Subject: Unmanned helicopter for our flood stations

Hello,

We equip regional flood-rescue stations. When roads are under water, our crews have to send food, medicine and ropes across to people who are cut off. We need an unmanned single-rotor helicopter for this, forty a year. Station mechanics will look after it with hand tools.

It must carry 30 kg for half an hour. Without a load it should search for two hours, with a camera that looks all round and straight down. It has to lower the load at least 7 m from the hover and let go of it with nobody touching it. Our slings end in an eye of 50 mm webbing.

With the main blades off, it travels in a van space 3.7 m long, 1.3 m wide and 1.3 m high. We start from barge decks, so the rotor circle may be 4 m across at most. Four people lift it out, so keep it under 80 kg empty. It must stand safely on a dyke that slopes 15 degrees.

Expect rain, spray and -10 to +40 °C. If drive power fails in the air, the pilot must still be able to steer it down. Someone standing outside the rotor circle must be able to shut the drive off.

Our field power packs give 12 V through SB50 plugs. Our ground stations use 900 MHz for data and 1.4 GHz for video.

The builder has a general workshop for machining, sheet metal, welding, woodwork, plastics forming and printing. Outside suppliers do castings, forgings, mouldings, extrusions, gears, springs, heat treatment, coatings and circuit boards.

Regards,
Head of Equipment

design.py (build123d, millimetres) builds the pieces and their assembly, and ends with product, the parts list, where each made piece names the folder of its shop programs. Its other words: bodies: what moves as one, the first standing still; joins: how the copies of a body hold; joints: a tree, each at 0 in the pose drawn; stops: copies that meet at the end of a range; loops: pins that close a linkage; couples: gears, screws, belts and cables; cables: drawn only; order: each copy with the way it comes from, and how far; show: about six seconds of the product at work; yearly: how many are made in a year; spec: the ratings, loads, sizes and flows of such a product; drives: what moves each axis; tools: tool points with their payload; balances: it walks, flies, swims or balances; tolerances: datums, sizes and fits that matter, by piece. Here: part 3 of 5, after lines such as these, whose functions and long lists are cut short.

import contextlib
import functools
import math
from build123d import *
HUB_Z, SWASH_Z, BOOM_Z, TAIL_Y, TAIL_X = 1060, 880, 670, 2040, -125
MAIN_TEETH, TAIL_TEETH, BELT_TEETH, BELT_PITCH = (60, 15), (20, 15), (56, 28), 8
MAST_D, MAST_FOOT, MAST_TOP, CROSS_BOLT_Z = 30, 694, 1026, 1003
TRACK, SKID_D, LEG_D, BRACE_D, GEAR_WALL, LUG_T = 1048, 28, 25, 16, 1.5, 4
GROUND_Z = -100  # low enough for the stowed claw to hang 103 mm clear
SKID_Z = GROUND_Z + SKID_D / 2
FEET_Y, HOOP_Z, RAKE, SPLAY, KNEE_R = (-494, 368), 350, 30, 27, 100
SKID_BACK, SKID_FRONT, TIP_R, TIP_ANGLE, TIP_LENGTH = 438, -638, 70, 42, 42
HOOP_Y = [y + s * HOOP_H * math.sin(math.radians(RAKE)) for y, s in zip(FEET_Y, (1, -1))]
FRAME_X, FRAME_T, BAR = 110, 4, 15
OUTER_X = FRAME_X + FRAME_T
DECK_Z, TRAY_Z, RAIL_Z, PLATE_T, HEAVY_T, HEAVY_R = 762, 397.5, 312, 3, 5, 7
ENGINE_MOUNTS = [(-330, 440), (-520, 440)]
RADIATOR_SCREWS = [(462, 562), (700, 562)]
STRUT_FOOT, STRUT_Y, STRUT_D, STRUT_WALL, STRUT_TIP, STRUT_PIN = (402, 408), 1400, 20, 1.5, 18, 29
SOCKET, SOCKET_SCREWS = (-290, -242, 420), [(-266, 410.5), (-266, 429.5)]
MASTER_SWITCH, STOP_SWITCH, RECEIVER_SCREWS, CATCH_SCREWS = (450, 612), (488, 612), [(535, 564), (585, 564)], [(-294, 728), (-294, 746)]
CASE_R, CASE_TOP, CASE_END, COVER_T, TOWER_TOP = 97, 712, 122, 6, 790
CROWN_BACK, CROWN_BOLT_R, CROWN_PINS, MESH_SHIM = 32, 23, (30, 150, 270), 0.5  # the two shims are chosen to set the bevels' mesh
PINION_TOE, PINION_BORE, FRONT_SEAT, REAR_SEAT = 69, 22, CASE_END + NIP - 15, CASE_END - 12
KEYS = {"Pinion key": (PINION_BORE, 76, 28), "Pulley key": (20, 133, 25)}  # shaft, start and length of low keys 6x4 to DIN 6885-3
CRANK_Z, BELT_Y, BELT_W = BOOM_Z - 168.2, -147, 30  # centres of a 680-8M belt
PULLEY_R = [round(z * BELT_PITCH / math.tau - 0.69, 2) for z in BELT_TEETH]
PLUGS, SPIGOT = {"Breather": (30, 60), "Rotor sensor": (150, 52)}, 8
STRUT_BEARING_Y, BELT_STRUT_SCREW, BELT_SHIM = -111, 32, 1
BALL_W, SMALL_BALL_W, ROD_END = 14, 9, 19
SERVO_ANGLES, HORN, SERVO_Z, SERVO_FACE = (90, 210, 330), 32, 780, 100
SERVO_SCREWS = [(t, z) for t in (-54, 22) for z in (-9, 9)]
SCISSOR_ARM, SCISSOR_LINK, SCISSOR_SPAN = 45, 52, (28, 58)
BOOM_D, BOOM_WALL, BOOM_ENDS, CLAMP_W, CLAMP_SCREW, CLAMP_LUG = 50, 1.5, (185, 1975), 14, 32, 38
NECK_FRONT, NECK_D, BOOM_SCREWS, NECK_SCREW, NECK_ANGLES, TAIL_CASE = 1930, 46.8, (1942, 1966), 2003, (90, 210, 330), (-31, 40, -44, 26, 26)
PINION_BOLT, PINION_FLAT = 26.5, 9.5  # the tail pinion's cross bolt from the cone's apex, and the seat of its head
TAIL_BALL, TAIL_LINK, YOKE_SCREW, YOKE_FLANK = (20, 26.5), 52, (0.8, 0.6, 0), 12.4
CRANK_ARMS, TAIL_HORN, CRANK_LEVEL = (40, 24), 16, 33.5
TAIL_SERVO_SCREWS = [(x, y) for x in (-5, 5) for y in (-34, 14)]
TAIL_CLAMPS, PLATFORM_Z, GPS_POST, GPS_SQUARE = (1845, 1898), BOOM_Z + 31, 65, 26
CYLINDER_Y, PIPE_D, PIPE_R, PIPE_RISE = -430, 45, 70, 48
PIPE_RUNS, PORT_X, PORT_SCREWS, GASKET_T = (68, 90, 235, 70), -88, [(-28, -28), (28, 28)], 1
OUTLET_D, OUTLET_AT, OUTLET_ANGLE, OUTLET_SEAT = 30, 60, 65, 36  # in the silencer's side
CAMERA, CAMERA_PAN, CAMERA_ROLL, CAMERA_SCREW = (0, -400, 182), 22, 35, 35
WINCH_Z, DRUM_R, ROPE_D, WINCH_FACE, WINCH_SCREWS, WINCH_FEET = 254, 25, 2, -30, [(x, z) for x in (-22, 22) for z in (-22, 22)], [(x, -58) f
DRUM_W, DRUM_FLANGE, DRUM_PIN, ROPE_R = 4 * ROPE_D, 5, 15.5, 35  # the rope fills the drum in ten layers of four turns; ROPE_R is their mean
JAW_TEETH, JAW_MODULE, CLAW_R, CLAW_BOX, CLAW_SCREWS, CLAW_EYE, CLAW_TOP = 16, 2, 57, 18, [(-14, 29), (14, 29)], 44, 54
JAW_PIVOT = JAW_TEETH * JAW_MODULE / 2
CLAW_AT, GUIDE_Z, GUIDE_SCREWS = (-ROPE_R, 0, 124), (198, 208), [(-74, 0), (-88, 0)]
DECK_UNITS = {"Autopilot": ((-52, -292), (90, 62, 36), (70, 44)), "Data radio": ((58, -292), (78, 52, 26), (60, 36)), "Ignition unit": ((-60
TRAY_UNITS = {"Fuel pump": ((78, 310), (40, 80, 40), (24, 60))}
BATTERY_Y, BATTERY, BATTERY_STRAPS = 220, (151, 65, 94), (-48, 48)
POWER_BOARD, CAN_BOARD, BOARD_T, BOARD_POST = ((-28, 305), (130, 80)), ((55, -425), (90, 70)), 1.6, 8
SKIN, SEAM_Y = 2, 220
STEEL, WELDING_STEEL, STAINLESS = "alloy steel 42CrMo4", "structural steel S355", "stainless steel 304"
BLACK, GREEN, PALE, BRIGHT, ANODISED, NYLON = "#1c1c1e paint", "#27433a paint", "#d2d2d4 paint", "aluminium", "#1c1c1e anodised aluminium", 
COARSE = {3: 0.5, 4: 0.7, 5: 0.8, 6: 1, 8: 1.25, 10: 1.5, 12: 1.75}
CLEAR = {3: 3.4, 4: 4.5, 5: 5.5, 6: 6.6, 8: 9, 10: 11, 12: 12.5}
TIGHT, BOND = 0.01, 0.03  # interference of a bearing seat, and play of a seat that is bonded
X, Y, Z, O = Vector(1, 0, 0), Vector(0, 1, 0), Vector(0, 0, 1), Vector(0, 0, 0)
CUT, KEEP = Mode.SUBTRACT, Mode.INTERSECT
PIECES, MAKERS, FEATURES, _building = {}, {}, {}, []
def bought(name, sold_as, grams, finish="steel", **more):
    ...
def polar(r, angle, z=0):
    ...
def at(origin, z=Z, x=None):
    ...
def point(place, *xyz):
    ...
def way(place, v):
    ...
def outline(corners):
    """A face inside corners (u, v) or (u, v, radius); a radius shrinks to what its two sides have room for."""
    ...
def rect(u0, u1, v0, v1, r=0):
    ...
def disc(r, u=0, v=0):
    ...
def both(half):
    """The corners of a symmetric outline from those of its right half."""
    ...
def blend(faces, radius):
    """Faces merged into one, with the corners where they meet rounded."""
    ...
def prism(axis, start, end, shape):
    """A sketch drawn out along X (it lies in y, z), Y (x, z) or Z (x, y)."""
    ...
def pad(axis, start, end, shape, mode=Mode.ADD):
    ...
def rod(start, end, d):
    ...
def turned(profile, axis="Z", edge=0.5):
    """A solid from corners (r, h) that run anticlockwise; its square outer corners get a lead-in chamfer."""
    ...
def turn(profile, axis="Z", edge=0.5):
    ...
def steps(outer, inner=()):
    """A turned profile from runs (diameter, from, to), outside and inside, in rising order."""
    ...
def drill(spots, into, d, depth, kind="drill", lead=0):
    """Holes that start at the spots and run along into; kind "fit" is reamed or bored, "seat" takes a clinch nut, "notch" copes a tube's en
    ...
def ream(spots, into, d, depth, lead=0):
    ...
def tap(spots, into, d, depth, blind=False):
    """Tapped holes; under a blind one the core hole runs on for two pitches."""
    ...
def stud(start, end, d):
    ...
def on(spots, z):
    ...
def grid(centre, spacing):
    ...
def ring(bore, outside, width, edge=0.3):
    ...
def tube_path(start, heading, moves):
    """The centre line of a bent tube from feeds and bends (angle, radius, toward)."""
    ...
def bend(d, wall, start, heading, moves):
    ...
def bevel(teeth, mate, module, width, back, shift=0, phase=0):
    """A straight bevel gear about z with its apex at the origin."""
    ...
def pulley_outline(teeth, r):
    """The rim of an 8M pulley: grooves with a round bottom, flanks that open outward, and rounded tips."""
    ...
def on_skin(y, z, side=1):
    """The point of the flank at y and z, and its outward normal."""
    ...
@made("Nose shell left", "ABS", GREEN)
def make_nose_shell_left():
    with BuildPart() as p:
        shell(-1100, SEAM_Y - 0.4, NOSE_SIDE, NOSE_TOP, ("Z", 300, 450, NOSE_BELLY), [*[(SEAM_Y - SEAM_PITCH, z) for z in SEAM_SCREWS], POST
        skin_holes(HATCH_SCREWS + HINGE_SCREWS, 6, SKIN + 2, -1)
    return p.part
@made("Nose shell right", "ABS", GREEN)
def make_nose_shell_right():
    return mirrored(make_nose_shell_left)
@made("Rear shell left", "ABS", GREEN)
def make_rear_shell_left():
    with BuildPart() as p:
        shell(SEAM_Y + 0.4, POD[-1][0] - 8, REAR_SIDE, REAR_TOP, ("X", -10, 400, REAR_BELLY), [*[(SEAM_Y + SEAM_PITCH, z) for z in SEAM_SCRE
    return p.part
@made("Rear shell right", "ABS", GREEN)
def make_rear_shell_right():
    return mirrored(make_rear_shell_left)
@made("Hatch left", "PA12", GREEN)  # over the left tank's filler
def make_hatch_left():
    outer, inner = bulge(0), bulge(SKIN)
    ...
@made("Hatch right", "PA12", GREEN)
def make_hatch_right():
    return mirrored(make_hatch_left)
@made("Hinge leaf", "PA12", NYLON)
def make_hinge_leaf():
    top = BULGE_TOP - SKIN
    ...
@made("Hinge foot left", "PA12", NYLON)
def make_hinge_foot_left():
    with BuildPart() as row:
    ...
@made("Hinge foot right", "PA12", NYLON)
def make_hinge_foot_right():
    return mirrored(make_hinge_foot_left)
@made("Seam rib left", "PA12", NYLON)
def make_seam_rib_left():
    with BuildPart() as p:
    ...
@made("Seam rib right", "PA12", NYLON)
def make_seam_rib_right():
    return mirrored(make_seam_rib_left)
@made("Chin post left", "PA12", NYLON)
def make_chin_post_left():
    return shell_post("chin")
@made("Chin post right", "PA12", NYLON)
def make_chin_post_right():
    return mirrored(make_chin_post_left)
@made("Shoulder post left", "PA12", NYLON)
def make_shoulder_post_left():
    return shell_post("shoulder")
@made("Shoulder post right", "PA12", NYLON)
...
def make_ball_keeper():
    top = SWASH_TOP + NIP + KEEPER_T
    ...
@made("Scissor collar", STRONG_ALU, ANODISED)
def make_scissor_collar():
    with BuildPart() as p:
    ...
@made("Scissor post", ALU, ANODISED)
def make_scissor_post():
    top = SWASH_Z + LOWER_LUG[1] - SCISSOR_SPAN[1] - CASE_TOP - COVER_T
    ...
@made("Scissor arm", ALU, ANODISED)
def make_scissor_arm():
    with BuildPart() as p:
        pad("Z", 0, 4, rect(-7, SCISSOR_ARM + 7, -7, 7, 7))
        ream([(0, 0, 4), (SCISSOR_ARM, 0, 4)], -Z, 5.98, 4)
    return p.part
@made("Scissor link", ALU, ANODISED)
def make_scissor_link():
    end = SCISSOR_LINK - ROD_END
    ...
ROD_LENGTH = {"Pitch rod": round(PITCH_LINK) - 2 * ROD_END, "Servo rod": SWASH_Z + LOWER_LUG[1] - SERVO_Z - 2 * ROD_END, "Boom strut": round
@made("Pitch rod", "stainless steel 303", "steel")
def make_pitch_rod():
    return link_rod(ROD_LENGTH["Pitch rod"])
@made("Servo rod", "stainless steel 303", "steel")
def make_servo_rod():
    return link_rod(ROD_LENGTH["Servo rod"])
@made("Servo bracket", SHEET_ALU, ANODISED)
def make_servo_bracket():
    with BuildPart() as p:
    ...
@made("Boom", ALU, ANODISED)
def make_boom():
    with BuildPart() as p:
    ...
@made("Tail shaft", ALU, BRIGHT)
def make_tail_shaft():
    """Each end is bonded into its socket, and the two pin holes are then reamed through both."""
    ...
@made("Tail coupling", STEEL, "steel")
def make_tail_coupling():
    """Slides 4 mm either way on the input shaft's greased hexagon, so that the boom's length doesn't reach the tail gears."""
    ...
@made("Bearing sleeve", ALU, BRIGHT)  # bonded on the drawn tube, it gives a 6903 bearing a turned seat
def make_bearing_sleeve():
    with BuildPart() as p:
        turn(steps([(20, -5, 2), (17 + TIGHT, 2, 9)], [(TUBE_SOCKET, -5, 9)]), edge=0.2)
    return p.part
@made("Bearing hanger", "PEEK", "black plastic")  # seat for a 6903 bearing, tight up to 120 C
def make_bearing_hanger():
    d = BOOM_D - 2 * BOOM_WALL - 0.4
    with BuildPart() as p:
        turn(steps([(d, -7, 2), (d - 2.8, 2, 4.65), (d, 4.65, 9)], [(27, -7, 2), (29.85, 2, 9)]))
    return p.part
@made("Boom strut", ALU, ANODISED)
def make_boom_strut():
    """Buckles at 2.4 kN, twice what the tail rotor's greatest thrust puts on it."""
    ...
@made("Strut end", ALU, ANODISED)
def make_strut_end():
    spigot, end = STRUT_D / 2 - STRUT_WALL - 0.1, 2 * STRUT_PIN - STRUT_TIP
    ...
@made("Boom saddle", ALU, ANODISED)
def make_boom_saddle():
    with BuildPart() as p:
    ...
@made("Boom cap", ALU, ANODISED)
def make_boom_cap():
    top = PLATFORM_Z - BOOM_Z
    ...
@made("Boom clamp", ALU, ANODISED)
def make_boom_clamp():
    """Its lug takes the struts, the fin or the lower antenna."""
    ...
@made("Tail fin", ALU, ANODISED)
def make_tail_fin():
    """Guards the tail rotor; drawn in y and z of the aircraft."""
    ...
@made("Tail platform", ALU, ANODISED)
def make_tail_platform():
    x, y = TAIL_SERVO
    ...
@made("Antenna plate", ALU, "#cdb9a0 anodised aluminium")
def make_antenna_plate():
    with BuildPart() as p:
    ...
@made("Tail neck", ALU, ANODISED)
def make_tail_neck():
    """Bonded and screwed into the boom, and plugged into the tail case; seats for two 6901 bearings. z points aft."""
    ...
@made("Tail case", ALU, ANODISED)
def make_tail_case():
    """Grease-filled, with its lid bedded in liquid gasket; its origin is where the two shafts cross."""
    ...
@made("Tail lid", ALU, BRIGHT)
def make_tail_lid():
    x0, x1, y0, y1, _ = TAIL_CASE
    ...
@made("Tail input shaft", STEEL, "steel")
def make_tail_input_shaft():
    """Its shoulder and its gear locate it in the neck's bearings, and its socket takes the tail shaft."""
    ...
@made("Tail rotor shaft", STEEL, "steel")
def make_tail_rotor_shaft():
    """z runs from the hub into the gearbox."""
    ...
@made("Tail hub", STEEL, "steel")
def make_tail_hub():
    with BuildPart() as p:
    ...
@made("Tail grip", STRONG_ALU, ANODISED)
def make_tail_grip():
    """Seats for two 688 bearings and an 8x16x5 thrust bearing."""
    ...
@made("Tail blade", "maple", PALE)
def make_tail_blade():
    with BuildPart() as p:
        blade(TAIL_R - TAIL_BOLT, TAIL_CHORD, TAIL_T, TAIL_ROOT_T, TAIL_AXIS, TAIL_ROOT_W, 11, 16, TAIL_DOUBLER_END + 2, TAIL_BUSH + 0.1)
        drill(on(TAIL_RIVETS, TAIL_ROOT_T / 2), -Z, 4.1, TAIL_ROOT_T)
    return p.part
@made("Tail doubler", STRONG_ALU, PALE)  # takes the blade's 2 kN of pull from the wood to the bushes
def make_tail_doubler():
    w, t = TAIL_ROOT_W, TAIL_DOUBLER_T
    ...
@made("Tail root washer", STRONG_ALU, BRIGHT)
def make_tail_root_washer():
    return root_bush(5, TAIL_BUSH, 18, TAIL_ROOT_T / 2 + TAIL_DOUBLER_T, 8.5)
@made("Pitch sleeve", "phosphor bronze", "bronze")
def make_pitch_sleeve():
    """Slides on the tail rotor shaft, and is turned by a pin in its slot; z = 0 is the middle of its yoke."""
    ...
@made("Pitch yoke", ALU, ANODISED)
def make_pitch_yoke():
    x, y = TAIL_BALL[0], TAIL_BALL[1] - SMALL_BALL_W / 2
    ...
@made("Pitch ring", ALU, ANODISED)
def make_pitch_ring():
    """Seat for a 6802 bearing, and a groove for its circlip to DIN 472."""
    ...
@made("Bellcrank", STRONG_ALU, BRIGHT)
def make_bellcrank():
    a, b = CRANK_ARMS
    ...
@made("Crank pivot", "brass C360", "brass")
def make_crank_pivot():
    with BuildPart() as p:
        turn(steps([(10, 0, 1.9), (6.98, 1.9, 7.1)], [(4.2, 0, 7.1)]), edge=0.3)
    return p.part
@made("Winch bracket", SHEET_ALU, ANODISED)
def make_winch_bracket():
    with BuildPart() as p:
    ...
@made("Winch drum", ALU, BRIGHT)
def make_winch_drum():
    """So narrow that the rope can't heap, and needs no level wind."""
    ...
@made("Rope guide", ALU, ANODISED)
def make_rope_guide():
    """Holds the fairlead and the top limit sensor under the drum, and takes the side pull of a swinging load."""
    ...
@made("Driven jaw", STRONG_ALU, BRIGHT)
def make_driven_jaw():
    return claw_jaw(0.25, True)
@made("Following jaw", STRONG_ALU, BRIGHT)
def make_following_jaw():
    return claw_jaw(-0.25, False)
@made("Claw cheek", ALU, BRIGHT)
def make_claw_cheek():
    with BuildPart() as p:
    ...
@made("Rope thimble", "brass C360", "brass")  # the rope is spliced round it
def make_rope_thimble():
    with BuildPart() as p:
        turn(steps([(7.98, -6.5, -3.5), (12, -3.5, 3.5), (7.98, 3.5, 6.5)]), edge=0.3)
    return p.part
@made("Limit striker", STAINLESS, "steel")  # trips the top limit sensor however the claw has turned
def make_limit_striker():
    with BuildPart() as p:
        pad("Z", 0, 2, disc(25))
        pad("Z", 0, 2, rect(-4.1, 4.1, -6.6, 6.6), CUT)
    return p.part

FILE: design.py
# ================================================================ standard parts
def standard(name, sold_as, build, **more):
    if name not in PIECES:
        PIECES[name], MAKERS[name] = {"bought": sold_as, **more}, functools.cache(build)
    return name


def hexagon(across):
    return [tuple(polar(across / math.sqrt(3), a))[:2] for a in range(0, 360, 60)]


def socket_head(d, shank):
    head, key = {3: (5.5, 2.5), 4: (7, 3), 5: (8.5, 4), 6: (10, 5), 8: (13, 6), 10: (16, 8), 12: (18, 10)}[d]
    return turned(steps([*shank, (head, 0, d)]), edge=0.1 * d)[0] - prism("Z", 0.45 * d, d, hexagon(key))


def cap_screw(d, length):
    return standard(f"Screw M{d}x{length}", f"ISO4762 M{d}x{length}", lambda: socket_head(d, [(d, -length, 0)]))


def fitted_bolt(d, length, plain):
    thread = {"male": True, "d": d, "pitch": COARSE[d], "from": Z * -plain, "to": Z * -length}
    return standard(f"Fitted bolt M{d}x{length}", f"close-tolerance socket bolt M{d}x{length}, 12.9, ground shank {plain:g} long", lambda: socket_head(d, [(d, -length, 0)]),
                    finish="blackened steel", grams=round(0.0059 * d * d * (length + 2 * d), 1), threads=[thread])


WASHERS = {5: (5.3, 10, 1), 6: (6.4, 12, 1.6), 8: (8.4, 16, 1.6), 12: (13, 24, 2.5)}


def washer(d):
    return standard(f"Washer M{d}", f"ISO7089 M{d}", lambda: ring(*WASHERS[d], 0))


def rivet(d, grip):
    head = [(0.875 * d, 0), (0.72 * d, 0.3 * d), (0.42 * d, 0.52 * d), (0, 0.6 * d)]
    shape = [*[(r, -grip - h) for r, h in head[::-1]], (d / 2, -grip), (d / 2, 0), *head]
    return standard(f"Rivet {d}x{grip:g}", f"RIVET {d}x{grip:g}", lambda: turned(shape, edge=0)[0])


def circlip(din, size, bore, outside, t):
    return standard(f"Circlip {size}", f"circlip DIN {din} {size}x{t:g}", lambda: ring(bore, outside, t, 0) - prism("Z", 0, t, rect(0, outside, -1.5, 1.5)), finish="blackened steel", grams=round(0.006 * (outside ** 2 - bore ** 2) * t, 1), flexible=True)


def button_screw(length):
    shape = [(2, -length), (2, 0), (3.8, 0), (3.8, 0.33), (3.45, 0.88), (1.55, 2.2), (0, 2.2), (0, -length)]
    return standard(f"Button screw M4x{length}", f"ISO7380 M4x{length}", lambda: turned(shape, edge=0)[0] - prism("Z", 0.9, 2.2, hexagon(2.5)))


def lock_nut(d):
    across, flats, height = {4: (7, 3.2, 5), 5: (8, 4.7, 6.2), 6: (10, 5.2, 7), 8: (13, 6.8, 9.2), 12: (18, 10.8, 14.4)}[d]
    return standard(f"Lock nut M{d}", f"ISO10511 M{d}", lambda: prism("Z", 0, flats, hexagon(across)) + rod(O, Z * height, 0.88 * across) - rod(O, Z * height, d))


def jam_nut(d):
    across, height = {5: (8, 2.7), 6: (10, 3), 12: (18, 6)}[d]
    return standard(f"Jam nut M{d}", f"ISO4035 M{d}", lambda: prism("Z", 0, height, hexagon(across)) - rod(O, Z * height, d))


def set_screw(d, length=8):
    return standard(f"Set screw M{d}x{length}", f"ISO4026 M{d}x{length}", lambda: turned(steps([(d, -length, 0)]), edge=0.6)[0] - prism("Z", -2.3, 0, hexagon(d / 2)))


def dowel(d, length):
    return standard(f"Dowel {d}x{length}", f"ISO2338 {d}x{length}", lambda: turned(steps([(d, 0, length)]), edge=0.4)[0])


def spring_pin(d, length, wall):
    """As fitted, with its slot toward +x. Free, it is 0.4 to 0.7 wider, and so it takes up the offset of two holes."""
    return standard(f"Spring pin {d}x{length}", f"slotted spring pin ISO 8752 {d}x{length}, heavy duty", lambda: ring(d - 2 * wall, d, length) - prism("Z", 0, length, rect(0, d, -0.4, 0.4)),
                    finish="blackened steel", grams=round(0.0078 * math.pi * (d - wall) * wall * length, 1))


def plain_ring(kind, bore, outside, width, finish="steel"):
    size = f"{bore:g}x{outside:g}x{width:g}"
    grams = round(math.pi / 4 * (outside ** 2 - bore ** 2) * width * (0.0027 if finish == BRIGHT else 0.0078), 1)
    return standard(f"{kind} {size}", f"{kind.lower()} {size}", lambda: ring(bore, outside, width, 0.3 * (width > 2)), finish=finish, grams=max(grams, 0.1))


def o_ring(bore, cord):
    return standard(f"O ring {bore}x{cord}", f"ORING {bore}x{cord}", lambda: Solid.make_torus((bore + cord) / 2, cord / 2), material="rubber NBR", finish="black rubber")


BEARINGS = {"688": (8, 16, 5), "6901": (12, 24, 6), "6802": (15, 24, 5), "6903": (17, 30, 7), "6003": (17, 35, 10), "6004": (20, 42, 12), "6304": (20, 52, 15), "2205": (25, 52, 18), "6006": (30, 55, 13), "61811": (55, 72, 9)}
BEARING_GRAMS = {"688": 4, "6901": 11, "6802": 7, "6903": 18, "6003": 39, "6004": 69, "6304": 144, "2205": 160, "6006": 116, "61811": 83}
BEARING_PLAY = {"6903": " C3"}  # its tight seat in PEEK closes the outer ring


def bearing_rings(code):
    """Sealed on both sides and greased for life. Their seals also keep the grease in the tail case, and round the grips' thrust bearings."""
    bore, outside, width = BEARINGS[code]
    split = bore + 0.32 * (outside - bore)

    def part(name, low, high):
        grams = round(BEARING_GRAMS[code] * (high ** 2 - low ** 2) / (outside ** 2 - bore ** 2))
        return standard(f"{name} {code}", f"ball bearing {code}-2RS{BEARING_PLAY.get(code, '')} {bore}x{outside}x{width}", lambda: ring(low, high, width), grams=grams, finish="steel")
    return part("Inner ring", bore, split), part("Outer ring", split + 0.1, outside)


def thrust_races(kind, code, bore, outside, width):
    sold_as, more = f"thrust {kind} bearing {code} {bore}x{outside}x{width}", {"finish": "steel", "grams": round(outside ** 2 * width / 650, 1)}
    return (standard(f"Housing race {code}", sold_as, lambda: ring(bore + 1, outside, width / 2), **more), standard(f"Shaft race {code}", sold_as, lambda: ring(bore, outside - 0.4, width / 2).moved(Pos(0, 0, width / 2)) + ring(bore, bore + 0.5, width / 2 + 0.5, 0).moved(Pos(0, 0, width / 2 - 0.5)), **more))


# ================================================================ bought units
def link_ball(d, neck, width, bore):
    with BuildPart() as p:
        add([Solid.make_sphere(d / 2), rod(Z * -width / 2, Z * width / 2, neck)])
        drill([Z * width], -Z, bore, 2 * width)
    return p.part


ROD_END_UNIT, BALL_LINK_UNIT = "rod end bearing M5 male, high misalignment", "double ball link M3, 52 mm"


@bought("Rod end", ROD_END_UNIT, 9, "blackened steel")
def make_rod_end():
    with BuildPart() as p:
        pad("Z", -3, 3, disc(9))
        stud(X * 8, X * 30, 5)
        add(Solid.make_sphere(6.03), mode=CUT)
    return p.part

@bought("Rod end ball", ROD_END_UNIT, 5)
def make_rod_end_ball():
    return link_ball(12, 7, BALL_W, 5.05)


@bought("Ball link", BALL_LINK_UNIT, 4, "black plastic")
def make_ball_link():
    with BuildPart() as p:
        pad("Z", -1.6, 1.6, blend([disc(5.5), outline(rect(0, TAIL_LINK, -2.2, 2.2)), disc(5.5, TAIL_LINK)], 4))
        add([Solid.make_sphere(3.53).moved(Pos(x, 0, 0)) for x in (0, TAIL_LINK)], mode=CUT)
    return p.part


@bought("Link ball", BALL_LINK_UNIT, 1.2)
def make_link_ball():
    return link_ball(7, 4.4, SMALL_BALL_W, 3.05)


SLIDER_BALL_UNIT = "spherical plain bearing 3x10, wide ball"


@bought("Slider ball race", SLIDER_BALL_UNIT, 1.2)
def make_slider_ball_race():
    with BuildPart() as p:
        turn(steps([(10, -1.6, 1.6)], [(4, -1.6, 1.6)]), edge=0.3)
        add(Solid.make_sphere(3.53), mode=CUT)
    return p.part


@bought("Slider ball", SLIDER_BALL_UNIT, 1.2)
def make_slider_ball():
    return link_ball(7, 4.4, SMALL_BALL_W, 3.05)


SWASH_UNIT = "spherical plain bearing GE30, PTFE lined, sliding bore"  # the liner of its bore is left out


@bought("Centre ball", SWASH_UNIT, 70)
def make_centre_ball():
    with BuildPart() as p:
        add(Solid.make_sphere(20.35))
        pad("Z", -11, 11, disc(25), KEEP)
        drill([Z * 11], -Z, MAST_D + 0.02, 22)
    return p.part


@bought("Ball race", SWASH_UNIT, 80)
def make_ball_race():
    with BuildPart() as p:
        turn(steps([(47, -9, 9)], [(30, -9, 9)]))
        add(Solid.make_sphere(20.38), mode=CUT)
    return p.part


@bought("Crown wheel", "case-hardened bevel gear, module 3, 60 teeth", 1850)
def make_crown_wheel():
    with BuildPart() as p:
        bevel(*MAIN_TEETH, 3, 22, CROWN_BACK, -0.35)
        drill([Z * CROWN_BACK], -Z, MAST_D, CROWN_BACK)
        drill([polar(CROWN_BOLT_R, a, CROWN_BACK) for a in range(0, 360, 60)], -Z, CLEAR[6], CROWN_BACK)
        drill([polar(CROWN_BOLT_R, a, CROWN_BACK) for a in CROWN_PINS], -Z, 6, CROWN_BACK)
        drill([polar(PLUGS["Rotor sensor"][1], a, CROWN_BACK) for a in range(0, 360, 60)], -Z, 10, CROWN_BACK)  # counted by the rotor sensor
        pad("Z", 0, CROWN_BACK - 9, disc(60), CUT)
    return p.part


@bought("Main pinion", "case-hardened bevel pinion, module 3, 15 teeth, with keyway and ground hub", 230)  # the front seal runs on its hub
def make_main_pinion():
    with BuildPart() as p:
        toe = bevel(*MAIN_TEETH[::-1], 3, 22, 92, 0.35, 0.5)
        pad("Z", PINION_TOE, toe + 1, disc(13.4))
        add(turned(steps([(32, 88, FRONT_SEAT - MESH_SHIM)]), edge=1.2)[0])
        drill([Z * FRONT_SEAT], -Z, PINION_BORE + 0.01, 40)
        pad("Z", PINION_TOE, FRONT_SEAT, rect(0, PINION_BORE / 2 + 1.6, -3.02, 3.02), CUT)
    return p.part


def tail_bevel(teeth, back, pin, end):
    bevel(*teeth, 2, 9, back)
    add([rod(Z * (back - 1), Z * (pin + 4.4), 21), rod(Z * pin, Z * end, 15.4)])
    drill([Z * end], -Z, 12, end)


@bought("Tail gear", "case-hardened bevel gear, module 2, 20 teeth", 55)
def make_tail_gear():
    back, pin, end = 18.8, 23, 28
    with BuildPart() as p:
        tail_bevel(TAIL_TEETH, back, pin, end)
        drill([(11, 0, pin)], -X, 4, 22)
    return p.part


@bought("Tail pinion", "case-hardened bevel pinion, module 2, 15 teeth", 45)
def make_tail_pinion():
    """A fitted bolt runs through hub and shaft into the hub's far wall, so that nothing is pressed across the shaft's bearings."""
    back, end = 22.3, TAIL_CASE[1] - 6
    with BuildPart() as p:
        tail_bevel(TAIL_TEETH[::-1], back, PINION_BOLT, end)
        pad("Z", back, end, rect(PINION_FLAT, 12, -6, 6), CUT)
        ream([(PINION_FLAT, 0, PINION_BOLT)], -X, 4.02, PINION_FLAT)
        tap([(-5.5, 0, PINION_BOLT)], -X, 4, 5.5)
    return p.part


def lip_seal(shaft, seat):
    r = shaft / 2
    with BuildPart() as p:
        turn([(seat / 2, 0), (seat / 2, 7), (r + 0.6, 7), (r - 0.1, 4), (r + 0.6, 1), (r + 0.6, 0)])
    return p.part


@bought("Lip seal", "shaft seal 25x35x7 NBR", 7, "black rubber", material="rubber NBR")
def make_lip_seal():
    return lip_seal(25, 35)


@bought("Pinion seal", "shaft seal 32x42x7 NBR", 9, "black rubber", material="rubber NBR")
def make_pinion_seal():
    return lip_seal(32, 42)


@bought("Freewheel", "sprag freewheel CSK20P with keyway, 20x47x14, 50 N m", 110)  # one piece, locked as under power; it overruns in autorotation
def make_freewheel():
    with BuildPart() as p:
        turn(steps([(47, 0, 14)], [(20.02, 0, 14)]))
        pad("Z", 0, 14, rect(0, 11.6, -3.02, 3.02), CUT)
    return p.part


def key(name):
    d, _, length = KEYS[name]
    return standard(name, f"parallel key DIN 6885-3, 6x4x{length}", lambda: prism("X", d / 2 - 2.5, d / 2 + 1.5, key_plan(name)), finish="steel", grams=round(0.18 * length, 1))


@bought("Shaft collar", "shaft collar DIN 705, 30x45x16, aluminium", 38, BRIGHT)
def make_shaft_collar():
    with BuildPart() as p:
        turn([(19, 0), (19, 1), (22.5, 1), (22.5, 16), (15, 16), (15, 0)])
        tap([(22.5, 0, 8.5)], -X, 8, 8.5)
    return p.part


def screwed_plug(head, height, reach):
    with BuildPart() as p:
        pad("Z", 0, 4, hexagon(13))
        add(rod(O, Z * height, head))
        stud(O, Z * -reach, 8)
    return p.part


@bought("Breather", "gearbox breather M8", 9, "brass")
def make_breather():
    return screwed_plug(11, 14, 10)


@bought("Drain plug", "magnetic drain plug M8 with sealing face", 7)
def make_drain_plug():
    return screwed_plug(8, 5, 6)


@bought("Rotor sensor", "Hall speed sensor M8, 5 V 10 mA", 15, "black plastic")
def make_rotor_sensor():
    return screwed_plug(8, 22, COVER_T + SPIGOT + 1)


@bought("Limit sensor", "inductive proximity switch M8, 12 V 10 mA, range 3 mm", 15, "black plastic")
def make_limit_sensor():
    return screwed_plug(8, 22, GUIDE_Z[1] - GUIDE_Z[0])


@bought("Fairlead", "polished stainless rope eyelet 10x10, flared at both ends", 5)
def make_fairlead():
    with BuildPart() as p:
        turn([(5, -10), (5, 0), (7, 0), (7, 1.5), (4.4, 1.5), (2.6, -1), (2, -4), (2.6, -7.5), (4.2, -10)], edge=0.3)
    return p.part


ROPE_FULL = 2 * ROPE_R - DRUM_R


@bought("Rope coil", "braided Dyneema rope 2 mm, 4 kN, 10 m", 23, "grey plastic", material="fabric")  # its turns are drawn as one ring
def make_rope_coil():
    return turned(steps([(2 * ROPE_FULL - ROPE_D, -DRUM_W / 2, DRUM_W / 2)], [(2 * DRUM_R, -DRUM_W / 2, DRUM_W / 2)]))[0]


@bought("Mast plug", "ribbed tube plug 18 mm, oil-proof", 3, "black rubber", material="rubber NBR")
def make_mast_plug():
    return turned(steps([(18.8, -12, 0), (22, 0, 2)]), edge=1)[0]


ENGINE_UNIT = "water-cooled petrol engine 22 kW with injection, servo throttle, starter, 12 V 300 W generator and water pump"


@bought("Engine", ENGINE_UNIT, 10600, "#8a7442 paint")
def make_engine():
    """Drawn in the aircraft's x and y, about its crank."""
    mount = ENGINE_MOUNTS[0][1] - CRANK_Z
    with BuildPart() as p:
        add(turned(steps([(112, -535, -300), (132, -300, -262), (70, -262, -236)]), "Y", 6)[0])
        for y, _ in ENGINE_MOUNTS:
            pad("X", -85, 85, rect(y - 15, y + 15, mount - 15, mount + 22, 8))
        add(turned(steps([(108, 0, 60), (122, 60, 66), (108, 66, 92), (122, 92, 98), (108, 98, 118), (126, 118, 128)]), edge=1.5)[0].moved(Pos(0, CYLINDER_Y, 0)))
        add([rod(polar(58, a, 20) + Y * CYLINDER_Y, polar(58, a, 127) + Y * CYLINDER_Y, 14) for a in range(30, 360, 60)])
        add([rod((0, CYLINDER_Y, 0), (PORT_X, CYLINDER_Y, 0), 58), rod((0, CYLINDER_Y, 84), (98, CYLINDER_Y, 84), 44), rod((46, -275, 58), (46, -365, 58), 54), rod((-40, -345, 40), (-86, -345, 40), 44)])
        add([rod((-74, -345, 40), (-74, -312, 40), 16), rod((-30, CYLINDER_Y, 108), (-84, CYLINDER_Y, 108), 16)])
        pad("X", PORT_X, PORT_X + 14, port_flange().moved(Pos(CYLINDER_Y, 0)))
        for name, lug in (("Silencer stay", [(84, -25), (104, -25), (150, 20), (150, 60), (84, 30)]), ("Outlet stay", rect(64, 115, -22, 22))):
            place = Pos(0, 0, -CRANK_Z) * STAY_PLACES[name]
            add(prism("Z", 0, 14, lug).moved(place))
            tap([point(place, *spot, 0) for spot in stay_screws(name)], way(place, Z), 6, 14)
        drill([(PORT_X, CYLINDER_Y, 0)], X, PIPE_D + 0.4, PIPE_START.X - PORT_X)
        tap([(PORT_X, CYLINDER_Y + y, z) for y, z in PORT_SCREWS], X, 6, 14)
        drill([Y * -236], -Y, 25.06, 60)
        for s in (-1, 1):
            tap([(s * 85, y, mount) for y, _ in ENGINE_MOUNTS], -X * s, 8, 16)
    return p.part


@bought("Engine head", ENGINE_UNIT, 1100, BRIGHT)
def make_engine_head():
    with BuildPart() as p:
        turn([(60, 0), (60, 14), (54, 24), (30, 30), (11, 30), (11, 24), (7, 24), (7, 52), (0, 52), (0, 0)], edge=1)
        add([rod(polar(55, a, 0), polar(55, a, 27), 15) for a in range(30, 360, 60)])
    return p.part


@bought("Generator cover", ENGINE_UNIT, 1400, BLACK)
def make_generator_cover():
    return turned(steps([(84, -590, -572), (128, -572, -535)]), "Y", 6)[0]


@bought("Crankshaft", ENGINE_UNIT, 450)
def make_crankshaft():
    with BuildPart() as p:
        turn(steps([(25, -295.9, -234), (32, -234, -226), (22, -226, -170)]), "Y")
        pad("Z", 8, 13.5, rect(-3, 3, -220, -176, 3))  # key 6x6
        tap([Y * -170], -Y, 8, 20)
    return p.part


@bought("Clutch", "centrifugal clutch 50 N m with 28-tooth 8M pulley and 25 mm journal", 1420, "blackened steel")  # one piece, engaged as in flight; it slips at idle
def make_clutch():
    near, far = BELT_Y - BELT_W / 2 - 1, BELT_Y + BELT_W / 2 + 1
    with BuildPart() as p:
        journal = [(30, far + 2, STRUT_BEARING_Y - 9), (25 + TIGHT, STRUT_BEARING_Y - 9, STRUT_BEARING_Y + 10)]
        turn(steps([(112, -226, -184), (50, -184, near - 2), (78, near - 2, near), (2 * PULLEY_R[1], near, far), (78, far, far + 2), *journal], [(22.02, -226, -168), (CLEAR[8], -168, -150), (15, -150, STRUT_BEARING_Y + 10)]), "Y")
        pad("Z", 8, 13.8, rect(-3.02, 3.02, -227, -168), CUT)
        pad("Y", near, far, disc(PULLEY_R[1] + 1).cut(pulley_outline(BELT_TEETH[1], PULLEY_R[1])).faces()[0], CUT)
    return p.part


@bought("Belt", "toothed belt 680-8M-30, carbon cord", 115, "black rubber", material="rubber CR")  # its teeth are left out
def make_belt():
    span = BOOM_Z - CRANK_Z
    lean = math.asin((PULLEY_R[0] - PULLEY_R[1]) / span)

    def loop(t):
        (a, b), c, s = (r + t for r in PULLEY_R), math.cos(lean), math.sin(lean)
        top, low = [(k * a * c, -a * s) for k in (1, -1)], [(k * b * c, -span - b * s) for k in (1, -1)]
        return Face(Wire([Edge.make_three_point_arc(top[0], (0, a), top[1]), Edge.make_line(top[1], low[1]), Edge.make_three_point_arc(low[1], (0, -span - b), low[0]), Edge.make_line(low[0], top[0])]))
    with BuildPart() as p:
        pad("Y", -BELT_W / 2, BELT_W / 2, loop(2.6))
        pad("Y", -BELT_W / 2, BELT_W / 2, loop(0), CUT)
    return p.part


@bought("Engine mount", "rubber-metal mount 30x25, M8 stud and thread", 45, "black plastic")
def make_engine_mount():
    with BuildPart() as p:
        turn([(15, 0), (15, 3), (13, 12.5), (15, 22), (15, 25), (0, 25), (0, 0)])
        stud(O, Z * -12, 8)
        tap([Z * 25], -Z, 8, 12)
    return p.part


@bought("Exhaust gasket", "copper exhaust gasket 45 mm", 15, "copper")
def make_exhaust_gasket():
    return port_plate(GASKET_T)


@bought("Silencer", "stainless silencer 90 mm, inlet 45 mm, side outlet 30 mm", 750, "chrome", material=STAINLESS)
def make_silencer():
    with BuildPart() as p:
        turn([(26, -40), (26, -32), (40, -22), (46, -6), (46, 78), (42, 90), (32, 97), (0, 98), (0, 85), (21, 85), (21, 0), (PIPE_D / 2 + 0.2, 0), (PIPE_D / 2 + 0.2, -40)])
        for d, start in ((OUTLET_D - 3, 0), (OUTLET_D + 0.4, OUTLET_SEAT)):
            drill([polar(start, OUTLET_ANGLE, OUTLET_AT)], polar(1, OUTLET_ANGLE), d, 50)
    return p.part


def lagging(d, heading, bare, covered):
    """Heat wrap on a pipe, after the moves that stay bare."""
    _, start, heading = tube_path(O, heading, bare)
    with BuildPart() as p:
        bend(d + 8, 3.95, start, heading, covered)
    return p.part


@bought("Header lagging", "basalt exhaust wrap 50x2, 2.4 m", 130, "black fabric", material="fabric")  # shields the shell's right flank
def make_header_lagging():
    return lagging(PIPE_D, -X, PIPE_MOVES[:1], PIPE_MOVES[1:4])


@bought("Outlet lagging", "basalt exhaust wrap 50x2, 0.8 m", 45, "black fabric", material="fabric")  # shields the belly's edge
def make_outlet_lagging():
    return lagging(OUTLET_D, OUTLET_WAY, [*OUTLET_MOVES[:2], 86], [OUTLET_MOVES[2] - 86, OUTLET_MOVES[3], 10])


@bought("Radiator", "aluminium radiator 250x280 with fan 12 V 120 W and its thermostatic switch", 2100, "#77787c paint")
def make_radiator():
    (front, z), (back, _) = RADIATOR_SCREWS
    with BuildPart() as p:
        pad("Z", 500, 540, rect(-120, 120, front, back))
        for y in (front, back):
            pad("X", -150 if y == front else -126, 126, rect(y - 20, y + 20, 496, 545, 7))
            pad("X", -FRAME_X, FRAME_X, rect(y - 9, y + 9, 540, z + 9, 3))
        add([prism("X", -121, 121, rect(y, y + 6, 499, 503)) for y in range(front + 28, back - 28, 14)], mode=CUT)
        add(turned([(88, 540), (88, 572), (84, 572), (84, 546), (34, 546), (34, 584), (0, 584), (0, 540)], edge=1)[0].moved(Pos(0, (front + back) / 2, 0)))
        add([rod((-100, back, 520), (-100, back + 42, 520), 16), rod((-136, front, 520), (-136, front - 42, 520), 16)])
        for s in (-1, 1):
            tap([(s * FRAME_X, y, z) for y in (front, back)], -X * s, 5, 14)
    return p.part


SERVO_UNIT, TAIL_SERVO_UNIT = "brushless CAN servo 12 V, 11 N m, 5 A peak, with arm", "brushless CAN servo 12 V, 4 N m, 3 A peak, with arm and bus terminator"


@bought("Swash servo", SERVO_UNIT, 340, "black plastic")
def make_swash_servo():
    with BuildPart() as p:
        pad("X", -14, 59, rect(-16, 48, -16.5, 16.5, 3))
        pad("X", 0, 4, rect(-28, 60, -16.5, 16.5, 3))
        drill([(4, t + HORN, z) for t, z in SERVO_SCREWS], -X, CLEAR[4], 4)
        drill([X * -14], X, 8.06, 16)
    return p.part


@bought("Swash servo arm", SERVO_UNIT, 22, "#b5241c paint")
def make_swash_servo_arm():
    with BuildPart() as p:
        pad("X", -23, -17, [(-9, -10, 9), (HORN + 6, -5.5, 6), (HORN + 6, 5.5, 6), (-9, 10, 9)])
        add(rod(X * -18, X * 1.95, 8))
        tap([(-23, HORN, 0)], X, 5, 6)
    return p.part


@bought("Tail servo", TAIL_SERVO_UNIT, 75, "white plastic")
def make_tail_servo():
    with BuildPart() as p:
        pad("Z", -30, 7, rect(-10, 10, -30, 10, 1.5))
        pad("Z", 0, 2.5, rect(-10, 10, -39, 19, 1.5))
        drill([(u, v + math.copysign(0.5, v), 2.5) for u, v in TAIL_SERVO_SCREWS], -Z, CLEAR[3], 2.5)
        drill([Z * 7], -Z, 6.06, 10)
    return p.part


@bought("Tail servo arm", TAIL_SERVO_UNIT, 4, BRIGHT)
def make_tail_servo_arm():
    with BuildPart() as p:
        pad("Z", 8, 12, [(-6, -6.5, 6), (TAIL_HORN + 4, -3.5, 4), (TAIL_HORN + 4, 3.5, 4), (-6, 6.5, 6)])
        add(rod(Z * -2.95, Z * 9, 6))
        tap([(TAIL_HORN, 0, 12)], -Z, 3, 4)
    return p.part


def equipment_box(name):
    _, (w, l, h), spacing = {**DECK_UNITS, **TRAY_UNITS}[name]
    with BuildPart() as p:
        pad("Z", 0, h, rect(-w / 2, w / 2, -l / 2, l / 2, 26 if w == l else 5))
        chamfer(p.edges().group_by(Axis.Z)[-1], 2)
        tap(on(grid((0, 0), spacing), 0), Z, 4, 9)
    return p.part


@bought("Autopilot", "helicopter autopilot 12 V 6 W, three damped inertial units, barometer, two CAN ports", 230, "#a81e1e paint")
def make_autopilot():
    return equipment_box("Autopilot")


@bought("Data radio", "dual-band radio 12 V 8 W: data on 900 MHz by CAN, video on 1.4 GHz by Ethernet", 140, BLACK)
def make_data_radio():
    return equipment_box("Data radio")


@bought("Ignition unit", "engine control and ignition unit 12 V 36 W", 260, BLACK)
def make_ignition_unit():
    return equipment_box("Ignition unit")


@bought("Header tank", "coolant header tank 0.15 l with pressure cap", 220, BLACK)
def make_header_tank():
    return equipment_box("Header tank")


@bought("Header cap", "coolant header tank 0.15 l with pressure cap", 25, "#b5241c paint")
def make_header_cap():
    return turned(steps([(44, 0, 5), (56, 5, 14)]), edge=1.5)[0]


@bought("Battery", "LiFePO4 battery 12 V 10 Ah with protection board and thermistor", 1300, "black plastic")
def make_battery():
    return prism("Z", 0, BATTERY[2], rect(-BATTERY[0] / 2, BATTERY[0] / 2, -BATTERY[1] / 2, BATTERY[1] / 2, 4))


@bought("Battery strap", "hook-and-loop webbing strap 20 x 400", 8, "black fabric", material="fabric")
def make_battery_strap():
    band = lambda t: prism("X", -10, 10, rect(-BATTERY[1] / 2 - t, BATTERY[1] / 2 + t, -PLATE_T - t, BATTERY[2] + t, t))
    return band(1.5) - band(0)


@bought("Starter socket", "two-pole battery socket SB50, 120 A for starting", 45, "#b5241c plastic")  # takes the lead of the ground battery
def make_starter_socket():
    front, back, z = SOCKET
    with BuildPart() as p:
        pad("X", 0, 16, rect(front, back, z - 18, z + 18, 2))
        pad("Y", back - 14, back, rect(2, 14, z - 16, z + 16), CUT)
        drill([(16, *spot) for spot in SOCKET_SCREWS], -X, 3.7, 16)
    return p.part


@bought("Cable tie", "cable tie 4.8 x 200, weatherproof", 1, "black plastic", material="PA6", flexible=True)
def make_cable_tie():
    def band(t):
        r, top = BOOM_D / 2 + t, BOOM_D / 2 + 4.4 + t
        return prism("Y", -2.4, 2.4, both([(r, -r, r), (r, r * math.tan(math.pi / 8), r), (r * math.sqrt(2) - top, top, 2 + t)]))
    return band(1.2) + prism("Y", -3.5, 3.5, rect(-3, 3, -BOOM_D / 2 - 5, -BOOM_D / 2 - 0.5)) - band(0)


@bought("Fuel pump", "fuel pump with twin inlet, filter and regulator 12 V 24 W", 280, BRIGHT)
def make_fuel_pump():
    return equipment_box("Fuel pump")


@bought("Fuel cap", "expanding fuel cap 36 mm", 45, "black rubber", material="rubber NBR")
def make_fuel_cap():
    return turned(steps([(36.8, -12, 0), (52, 0, 14)]), edge=1.5)[0]


def tank_fitting(reach, height, spigot=None):
    """Its rubber bush is squeezed in a 16 mm hole of the tank."""
    with BuildPart() as p:
        turn(steps([(8, -reach, -5), (16.6, -5, 0), (24, 0, 4), (12, 4, height)]))
        if spigot:
            add(rod(Z * spigot, (-22, 0, spigot), 6))
    return p.part


@bought("Tank outlet", "tank elbow 6 mm with strainer and rubber bush", 12, "black rubber", material="rubber NBR")
def make_tank_outlet():
    return tank_fitting(8, 36, 31)


@bought("Tank vent", "roll-over vent valve with rubber bush", 12, "black rubber", material="rubber NBR")
def make_tank_vent():
    return tank_fitting(12, 20)


@bought("Level sender", "capacitive fuel level sender 200 mm, 5 V 10 mA, with roll-over vent and rubber bush", 35, "black rubber", material="rubber NBR")
def make_level_sender():
    return tank_fitting(200, 20)


@bought("Catch can", "coolant catch can 38x68 with flat back", 55, BRIGHT)
def make_catch_can():
    """Drawn in place, on the right side frame."""
    (y, low), (_, high) = CATCH_SCREWS
    with BuildPart() as p:
        add(turned(steps([(38, 707, 775), (6, 775, 785)]), edge=2)[0].moved(Pos(-OUTER_X - 23, y, 0)))
        pad("X", -OUTER_X - 12, -OUTER_X, rect(y - 7, y + 7, low - 7, high + 7, 3))
        tap([(-OUTER_X, *spot) for spot in CATCH_SCREWS], -X, 4, 8)
    return p.part


@bought("Hose clip", "worm-drive hose clip 16-27, stainless", 12, "chrome")
def make_hose_clip():
    with BuildPart() as p:
        turn(steps([(25.6, -4.5, 4.5)], [(24, -4.5, 4.5)]), edge=0)
        add(rod((16, -10, 0), (16, 10, 0), 7.6))
    return p.part


@bought("Antenna post", f"brass spacer M3 x {GPS_POST}, stud and thread", 10, "brass")
def make_antenna_post():
    return threaded_post(GPS_POST)


@bought("Board post", f"brass spacer M3 x {BOARD_POST}, stud and thread", 1.5, "brass")
def make_board_post():
    return threaded_post(BOARD_POST)


def threaded_post(length):
    with BuildPart() as p:
        pad("Z", 0, length, hexagon(5))
        stud(O, Z * -4, 3)
        tap([Z * length], -Z, 3, 6.5)
    return p.part


@bought("Satellite antenna", "GNSS antenna with compass, 12 V 1 W, CAN with terminator", 95, "white plastic")
def make_satellite_antenna():
    with BuildPart() as p:
        turn([(4, -46), (4, -22), (6.5, -22), (6.5, 0), (26, 0), (30, 4), (37, 5), (39, 9), (38, 15), (33, 20), (20, 24), (0, 25), (0, -46)])
        tap([(-18, 0, 0), (18, 0, 0)], Z, 3, 7)
    return p.part


def whip(length):
    with BuildPart() as p:
        turn([(6.5, 0), (6.5, 50), (5.5, 54), (5.5, min(100, length - 20)), (3, length - 2), (1.5, length), (0, length), (0, 0)])
        stud(O, Z * -7, 6)
    return p.part


@bought("Whip antenna", "quarter-wave whip antenna 900 MHz, 100 mm, M6 foot", 20, "black plastic")
def make_whip_antenna():
    stem = whip(100)  # short, so that the blades clear it well at full teeter
    with BuildPart() as p:
        add([stem, ring(6, 21, 6, 1).moved(Pos(0, 0, 16))])
    return p.part


@bought("Video antenna", "whip antenna 1.4 GHz, M6 foot", 35, "black plastic")
def make_video_antenna():
    return whip(265)


@bought("Stop switch", "locking toggle switch 12 V 15 A", 15, "#b5241c paint")
def make_stop_switch():
    with BuildPart() as p:
        pad("Z", -16, 0, rect(-7, 7, -4.5, 4.5))
        stud(O, Z * 9, 6)
        add(rod(Z * 8, Z * 20, 3))
    return p.part


@bought("Master switch", "battery master switch with 50 A breaker, M12 bush", 65, "#b5241c paint")
def make_master_switch():
    with BuildPart() as p:
        pad("Z", -34, 0, rect(-11, 11, -18, 18, 3))
        stud(O, Z * 12, 12)
        add(rod(Z * 11, Z * 30, 7))
    return p.part


@bought("Stop receiver", "radio emergency stop receiver 433 MHz with hand transmitter, 12 V, safety contact 2 A", 60, "#d9a81e plastic")
def make_stop_receiver():
    """Drawn in place, inside the left side frame."""
    (front, z), (back, _) = RECEIVER_SCREWS
    with BuildPart() as p:
        pad("X", FRAME_X - 19, FRAME_X, rect(front - 12, back + 12, z - 16, z + 16, 3))
        tap([(FRAME_X, *spot) for spot in RECEIVER_SCREWS], -X, 4, 8)
    return p.part


@bought("Stub antenna", "stub antenna 433 MHz, M6 foot", 10, "black plastic")
def make_stub_antenna():
    with BuildPart() as p:
        turn(steps([(10, 0, 14), (5, 14, 55)]))
        stud(O, Z * -6, 6)
    return p.part


@bought("Grommet", "oval rubber grommet 58x22 for 3 mm plate", 5, "black rubber", material="rubber EPDM")
def make_grommet():
    with BuildPart() as p:
        pad("Z", -1.5, PLATE_T + 1.5, passage(0))
        for z in (-1.5, PLATE_T):
            pad("Z", z, z + 1.5, passage(1.2))
        pad("Z", -1.5, PLATE_T + 1.5, passage(-2), CUT)
    return p.part


@bought("Press nut", "knurled press nut M4 for plastics", 1.5, "brass")
def make_press_nut():
    with BuildPart() as p:
        turn(steps([(9, -8, -SKIN - 0.08), (6.04, -SKIN - 0.08, -0.2)]), edge=0.2)
        tap([O], -Z, 4, 8)
    return p.part


@bought("Tube cap", "ribbed tube plug 28 mm", 4, "black rubber", material="TPE")
def make_tube_cap():
    return turned(steps([(SKID_D - 2 * GEAR_WALL + 0.6, -14, 0), (SKID_D, 0, 5)]), edge=1.5)[0]


CAMERA_UNIT, CAMERA_GREY = "three-axis gimbal camera 12 V 20 W with direct-drive motors, encoders, slip ring, CAN and Ethernet video", "#c4c4c8 paint"
CAMERA_TOP = RAIL_Z - PLATE_T - CAMERA[2]


@bought("Camera mount", CAMERA_UNIT, 260, BLACK)
def make_camera_mount():
    corners = grid((0, 0), (2 * CAMERA_SCREW,) * 2)
    with BuildPart() as p:
        for z in (CAMERA_TOP - 3, 104):
            pad("Z", z, z + 3, rect(-46, 46, -46, 46, 11))
        add([rod((x, y, 105), (x, y, CAMERA_TOP - 1), 17) for x, y in corners] + [rod(Z * 92.2, Z * 105, 56)])
        tap(on(corners, CAMERA_TOP), -Z, 4, 9)
        drill([Z * 92], Z, 16.06, 11)
    return p.part


@bought("Camera arm", CAMERA_UNIT, 240, CAMERA_GREY)
def make_camera_arm():
    with BuildPart() as p:
        pad("X", -17, 17, [(0, 82), (0, 92), (-84, 92, 30), (-136, 46, 20), (-136, 0), (-112, 0), (-112, 36, 20), (-72, 82, 30)])
        add([rod(Z * 82, Z * 92, 56), rod(Z * 90, Z * 102.95, 16), turned(steps([(50, -141, -136), (58, -136, -106)]), "Y", 2)[0]])
        drill([Y * -106], -Y, 16.06, 14)
    return p.part


@bought("Camera yoke", CAMERA_UNIT, 210, CAMERA_GREY)
def make_camera_yoke():
    with BuildPart() as p:
        pad("Z", -11, 11, both([(71, 0), (74, -62, 30), (26, -100, 10)]))
        add([turned(steps([(66, -71, 71)]), "X", 3)[0], rod(Y * -105.8, Y * -88, 52), rod(Y * -119.95, Y * -100, 16)])
        add(Solid.make_sphere(77, Plane.YZ) & prism("X", -62.3, 62.3, rect(-80, 80, -80, 80)), mode=CUT)
        drill([X * -68], X, 16.06, 136)
    return p.part


@bought("Camera ball", CAMERA_UNIT, 620, CAMERA_GREY)
def make_camera_ball():
    with BuildPart() as p:
        add(Solid.make_sphere(75, Plane.YZ))
        pad("X", -62, 62, rect(-80, 58, -80, 80), KEEP)
        add(rod(X * -67.95, X * 67.95, 16))
        pad("X", -0.8, 0.8, disc(80).cut(disc(73)).faces()[0], CUT)
        drill([(-15, 58, 0)], -Y, 48, 5)
        drill([(27, 58, 0)], -Y, 26, 5)
    return p.part


WINCH_UNIT, CLAW_UNIT = "self-locking worm gear motor 12 V 150 W, 15 N m at 37 rpm, with encoder, limit input and CAN driver", "self-locking worm servo 12 V 2 A, drives 6 N m, holds 15 N m"


@bought("Winch motor", WINCH_UNIT, 1150, "#3a3a3e paint")
def make_winch_motor():
    """Its face lies on y = 0."""
    with BuildPart() as p:
        pad("Y", -52, 0, rect(-31, 31, -34, 34, 9))
        add(turned(steps([(50, -125, -50)]), "Y", 3)[0].moved(Pos(0, 0, -12)))
        pad("Y", -152, -122, rect(-24, 24, -78, 2, 4))
        tap([(x, 0, z) for x, z in WINCH_SCREWS], -Y, 5, 10)
        drill([O], -Y, 14.06, 40)
    return p.part


@bought("Winch shaft", WINCH_UNIT, 110)
def make_winch_shaft():
    with BuildPart() as p:
        turn(steps([(14, -DRUM_W / 2 - DRUM_FLANGE, HEAVY_T - WINCH_FACE + 39.95)]))
        drill([(7, 0, DRUM_PIN)], -X, 5, 14)
    return p.part


@bought("Claw servo", CLAW_UNIT, 110, "white plastic")
def make_claw_servo():
    with BuildPart() as p:
        pad("Z", -CLAW_BOX, 0, rect(-21, 27, -10, 35, 5))
        tap(on(CLAW_SCREWS, 0), -Z, 4, 12)
        drill([X * JAW_PIVOT], -Z, 8.06, 15)
    return p.part


@bought("Claw servo shaft", CLAW_UNIT, 12)
def make_claw_servo_shaft():
    return turned(steps([(8, -21.45, 6)]))[0] - rod(X * -5, X * 5, 3)


@bought("Claw receiver", "radio receiver with transmitter, 11.1 V 1 Ah lithium cell, protection board and thermistor", 110, "white plastic")
def make_claw_receiver():
    """Sits opposite the servo, so that the claw hangs level."""
    with BuildPart() as p:
        pad("Z", 0, CLAW_BOX, rect(-27, 21, -10, 35, 5))
        drill(on(CLAW_SCREWS, CLAW_BOX), -Z, CLEAR[4], CLAW_BOX)
    return p.part


# ================================================================ assembly, in its order
# Screws in tapped holes are set with threadlocker, and seats in aluminium that carry torque with retaining compound
PLACES, BODIES, JOINS, JOINTS, LOOPS, ORDER = {}, {"airframe": []}, [], [], [], []
_bench = [ORDER]
HERE = Location()
LIFT = Z * -GROUND_Z  # heights are laid out from above the ground; this sets the finished machine on z = 0


def copy(name, place, body="airframe"):
    PLACES.setdefault(name, []).append(Pos(LIFT) * place)
    BODIES.setdefault(body, []).append(label := f"{name}-{len(PLACES[name])}")
    return label


def step(labels, source=None, travel=40):
    """source: the way that the copies come from, or a list of moves from their place outward."""
    way_in = {} if source is None else {"path": source} if isinstance(source, list) else {"from": Vector(source).normalized(), "travel": travel}
    _bench[-1].append({"put": labels, **way_in})
    return labels


def put(name, place, source=None, travel=40, body="airframe", **joins):
    """One copy, which comes from source (in its own axes), and the copies that it is welded, glued or pressed to."""
    label = step([copy(name, place, body)], None if source is None else way(place, source), travel)[0]
    for kind, others in joins.items():
        JOINS.extend([label, other, kind] for other in ([others] if isinstance(others, str) else others))
    return label


def unit(parts, source=None, travel=40):
    """The parts (name, place, body) of one bought unit."""
    return step([copy(*part) for part in parts], source, travel)


@contextlib.contextmanager
def group(name, source=None, travel=60):
    """What is built aside, and then comes from source."""
    _bench.append([])
    yield
    inner = _bench.pop()
    _bench[-1].append({"group": name, "steps": inner})
    step([f"@{name}"], source, travel)


def join(a, b, kind):
    JOINS.append([a, b, kind])


def screws(name, spots, up, place=HERE, body="airframe", travel=None):
    """Screws or nuts whose bearing faces lie at the spots."""
    length = float(name.split("x")[1]) if "x" in name else 8
    return step([copy(name, place * at(p, up), body) for p in spots], way(place, up), travel or length + 3)


def bolts(d, length, spots, up, grip, place=HERE, body="airframe"):
    """Screws at the spots, and lock nuts on the far side of what they grip."""
    screws(cap_screw(d, length), spots, up, place, body)
    screws(lock_nut(d), [Vector(p) - up * grip for p in spots], -up, place, body, 2.4 * d)


def fitted_bolts(d, length, spots, up, grip, place, body):
    """Bolts in shear: the plain shank runs through all that they grip, and ends inside a washer."""
    screws(fitted_bolt(d, length, grip + 0.5), spots, up, place, body)
    for name, depth in ((washer(d), grip), (lock_nut(d), grip + WASHERS[d][2])):
        screws(name, [Vector(p) - up * depth for p in spots], -up, place, body, 2.4 * d)


def wound(name, place, body="airframe", **joins):
    put(name, place, body=body, **joins)
    _bench[-1][-1]["in_place"] = "wound"


def pin(d, length, place, centre, along, body, into):
    return put(dowel(d, length), place * at(Vector(centre) - along * length / 2, along), Z, length + 2, body, press=into)


def bearing(code, place, inner_body, outer_body, source=Z, travel=25, shaft=None, seat=None, held="press"):
    inner, outer = unit(zip(bearing_rings(code), (place, place), (inner_body, outer_body)), None if source is None else way(place, source), travel)
    JOINS.extend([a, b, held] for a, b in ((inner, shaft), (outer, seat)) if b)
    return inner, outer


def joint(name, kind, parent, child, centre, axis, span=None, **more):
    JOINTS.append({"name": name, "type": kind, "on": parent, "moves": child, "at": Vector(centre) + LIFT, "axis": Vector(axis), **({"range": span} if span else {}), **more})


def loop(a, b, centre, axis):
    LOOPS.append({"between": [a, b], "type": "ball", "at": Vector(centre) + LIFT, "axis": Vector(axis)})


def eye(centre, toward, axis):
    """The place of a rod end whose shank points toward a spot, as square to its ball's axis as it can be."""
    along = (toward - centre).normalized()
    return at(centre, axis - along * axis.dot(along), along)


def rod_end(name, centre, toward, axis, body, ball_body, reach, source):
    """A rod end with its jam nut, screwed in to reach."""
    place = eye(centre, toward, axis)
    with group(name, way(place, -X) if source else None, 16):
        unit([("Rod end", place, body), ("Rod end ball", at(centre, axis), ball_body)])
        put(jam_nut(5), place * at(X * reach, -X, Z), -Z, 16, body)


def link(name, rod_name, body, a, b, plug=None):
    """A rod with two rod ends; a and b are (ball centre, ball axis, the body that carries the ball). A tube takes them in bonded and pinned plugs."""
    along = (b[0] - a[0]).normalized()
    reach = ((b[0] - a[0]).length - ROD_LENGTH[rod_name]) / 2
    tube = put(rod_name, place := at(a[0] + along * reach, along), body=body)
    for end in (place, place * at(Z * ROD_LENGTH[rod_name], -Z, X)) if plug else ():
        pin(4, STRUT_D, end, Z * STRUT_PIN, X, body, put(plug, end, -Z, 30, body, glue=tube))
    for k, (near, far) in enumerate(((a, b), (b, a))):
        rod_end(f"{name} end {k + 1}", near[0], far[0], near[1], body, near[2], reach, True)
    if body != "airframe":
        joint(name, "ball", a[2], body, a[0], along, [-30, 30])
        loop(body, b[2], b[0], b[1])


def ball_link(name, a, b, source):
    unit([("Ball link", eye(a[0], b[0], a[1]), name), *[("Link ball", at(p, axis), body) for p, axis, body in (a, b)]], source, 20)
    joint(name, "ball", a[2], name, a[0], (b[0] - a[0]).normalized(), [-20, 20])
    loop(name, b[2], b[0], b[1])


def scissor(name, place, pivot, rise, base, ring_body):
    """Two arms and a link, in the x-z plane of place, from a pivot to a ball on the swashplate."""
    ball, side = pivot + Vector(SCISSOR_SPAN[0], 0, rise * SCISSOR_SPAN[1]), way(place, Y)
    span = (ball - pivot).length
    elbow = pivot + (ball - pivot).normalized().rotate(Axis.Y, rise * math.degrees(math.acos((SCISSOR_ARM ** 2 + span ** 2 - SCISSOR_LINK ** 2) / (2 * SCISSOR_ARM * span)))) * SCISSOR_ARM
    upper, lower = f"{name} arm", f"{name} link"
    with group(name, way(place, X), 45):
        put("Scissor link", place * at(elbow, Y, ball - elbow), body=lower)
        rod_end(f"{name} end", point(place, ball), point(place, elbow), side, lower, ring_body, ROD_END, True)
        arms = [put("Scissor arm", place * at(pivot + Y * 4.04, Y, elbow - pivot), Z, 15, upper)]
        first = pin(6, 16, place, elbow, -Y, upper, arms)
        arms.append(put("Scissor arm", place * at(pivot - Y * 4.04, -Y, elbow - pivot), Z, 15, upper, press=first))
    pin(6, 16, place, pivot, -Y, upper, arms)
    screws(cap_screw(5, 25), [ball - Y * BALL_W / 2], -Y, place, ring_body)
    joint(upper, "hinge", base, upper, point(place, pivot), side, [-35, 35])
    joint(lower, "hinge", upper, lower, point(place, elbow), side, [-55, 55])
    loop(lower, ring_body, point(place, ball), side)


def skin_place(y, z, side, depth=0):
    spot, normal = on_skin(y, z, side)
    return at(spot - normal * depth, normal)


SIDES = ((1, "left"), (-1, "right"))

# ---- 1. skid gear, TIG welded in a jig
SKIDS = [Pos(s * TRACK / 2, 0, SKID_Z) for s, _ in SIDES]
skids, hoops = [put("Skid", SKIDS[0])], []

for k, place in enumerate(HOOPS):
    with group(f"hoop {k + 1}", Z, 60):
        hoops.append(put("Hoop", place, weld=skids[0]))
        for turn_over in (HERE, Rot(0, 180, 0)):
            put("Hoop stay", place * turn_over * at(STAY_ENDS[0], Z, STAY_WAY), Y, 60, weld=hoops[k])
        for s, _ in SIDES:
            put("Gear lug", at((s * OUTER_X, HOOP_Y[k], HOOP_Z), X * s, Y * s), Y, 30, weld=hoops[k])
skids.append(put("Skid", SKIDS[1], -Z, 40, weld=hoops))
for (s, _), skid, place in zip(SIDES, skids, SKIDS):
    flip = lambda v: Vector(s * v.X, v.Y, v.Z)
    rise = flip(Vector(way(HOOPS[1], LEG).X, 0, way(HOOPS[1], LEG).Z)).normalized()
    put("Leg brace", at(flip(BRACE_ENDS[0]), Y.cross(rise), Y), -Y, 60, weld=hoops)
    for hoop, y, out in zip(hoops, FEET_Y, (-Y, Y)):
        put("Foot gusset", place * at(Y * y, out.cross(rise), out), X + Y * 0.6, 40, weld=[hoop, skid])
    put("Skid pad", place * Pos(0, -250, SKID_D / 2), Z, 20, weld=skid)
    for y in (-610, -580):
        put("Wheel ear", place * at(Y * y, -Y, X), Y, 30, weld=skid)
for skid, place in zip(skids, SKIDS):
    _, tip, heading = tube_path((0, SKID_BACK, 0), -Y, SKID_MOVES)
    for end in (at(tip, heading), at(Y * SKID_BACK, Y)):
        put("Tube cap", place * end, Z, 20, press=skid)

# ---- 2. main gearbox and frame
INPUT = at(Z * BOOM_Z, -Y, Z)
COVER = Pos(0, 0, CASE_TOP)
clinch_nut = standard("Clinch nut M5", "CLINCH M5", lambda: turned(steps([(6.4, -0.9, 0), (8.7, 0, 2)], [(5, -0.9, 2)]), edge=0)[0])
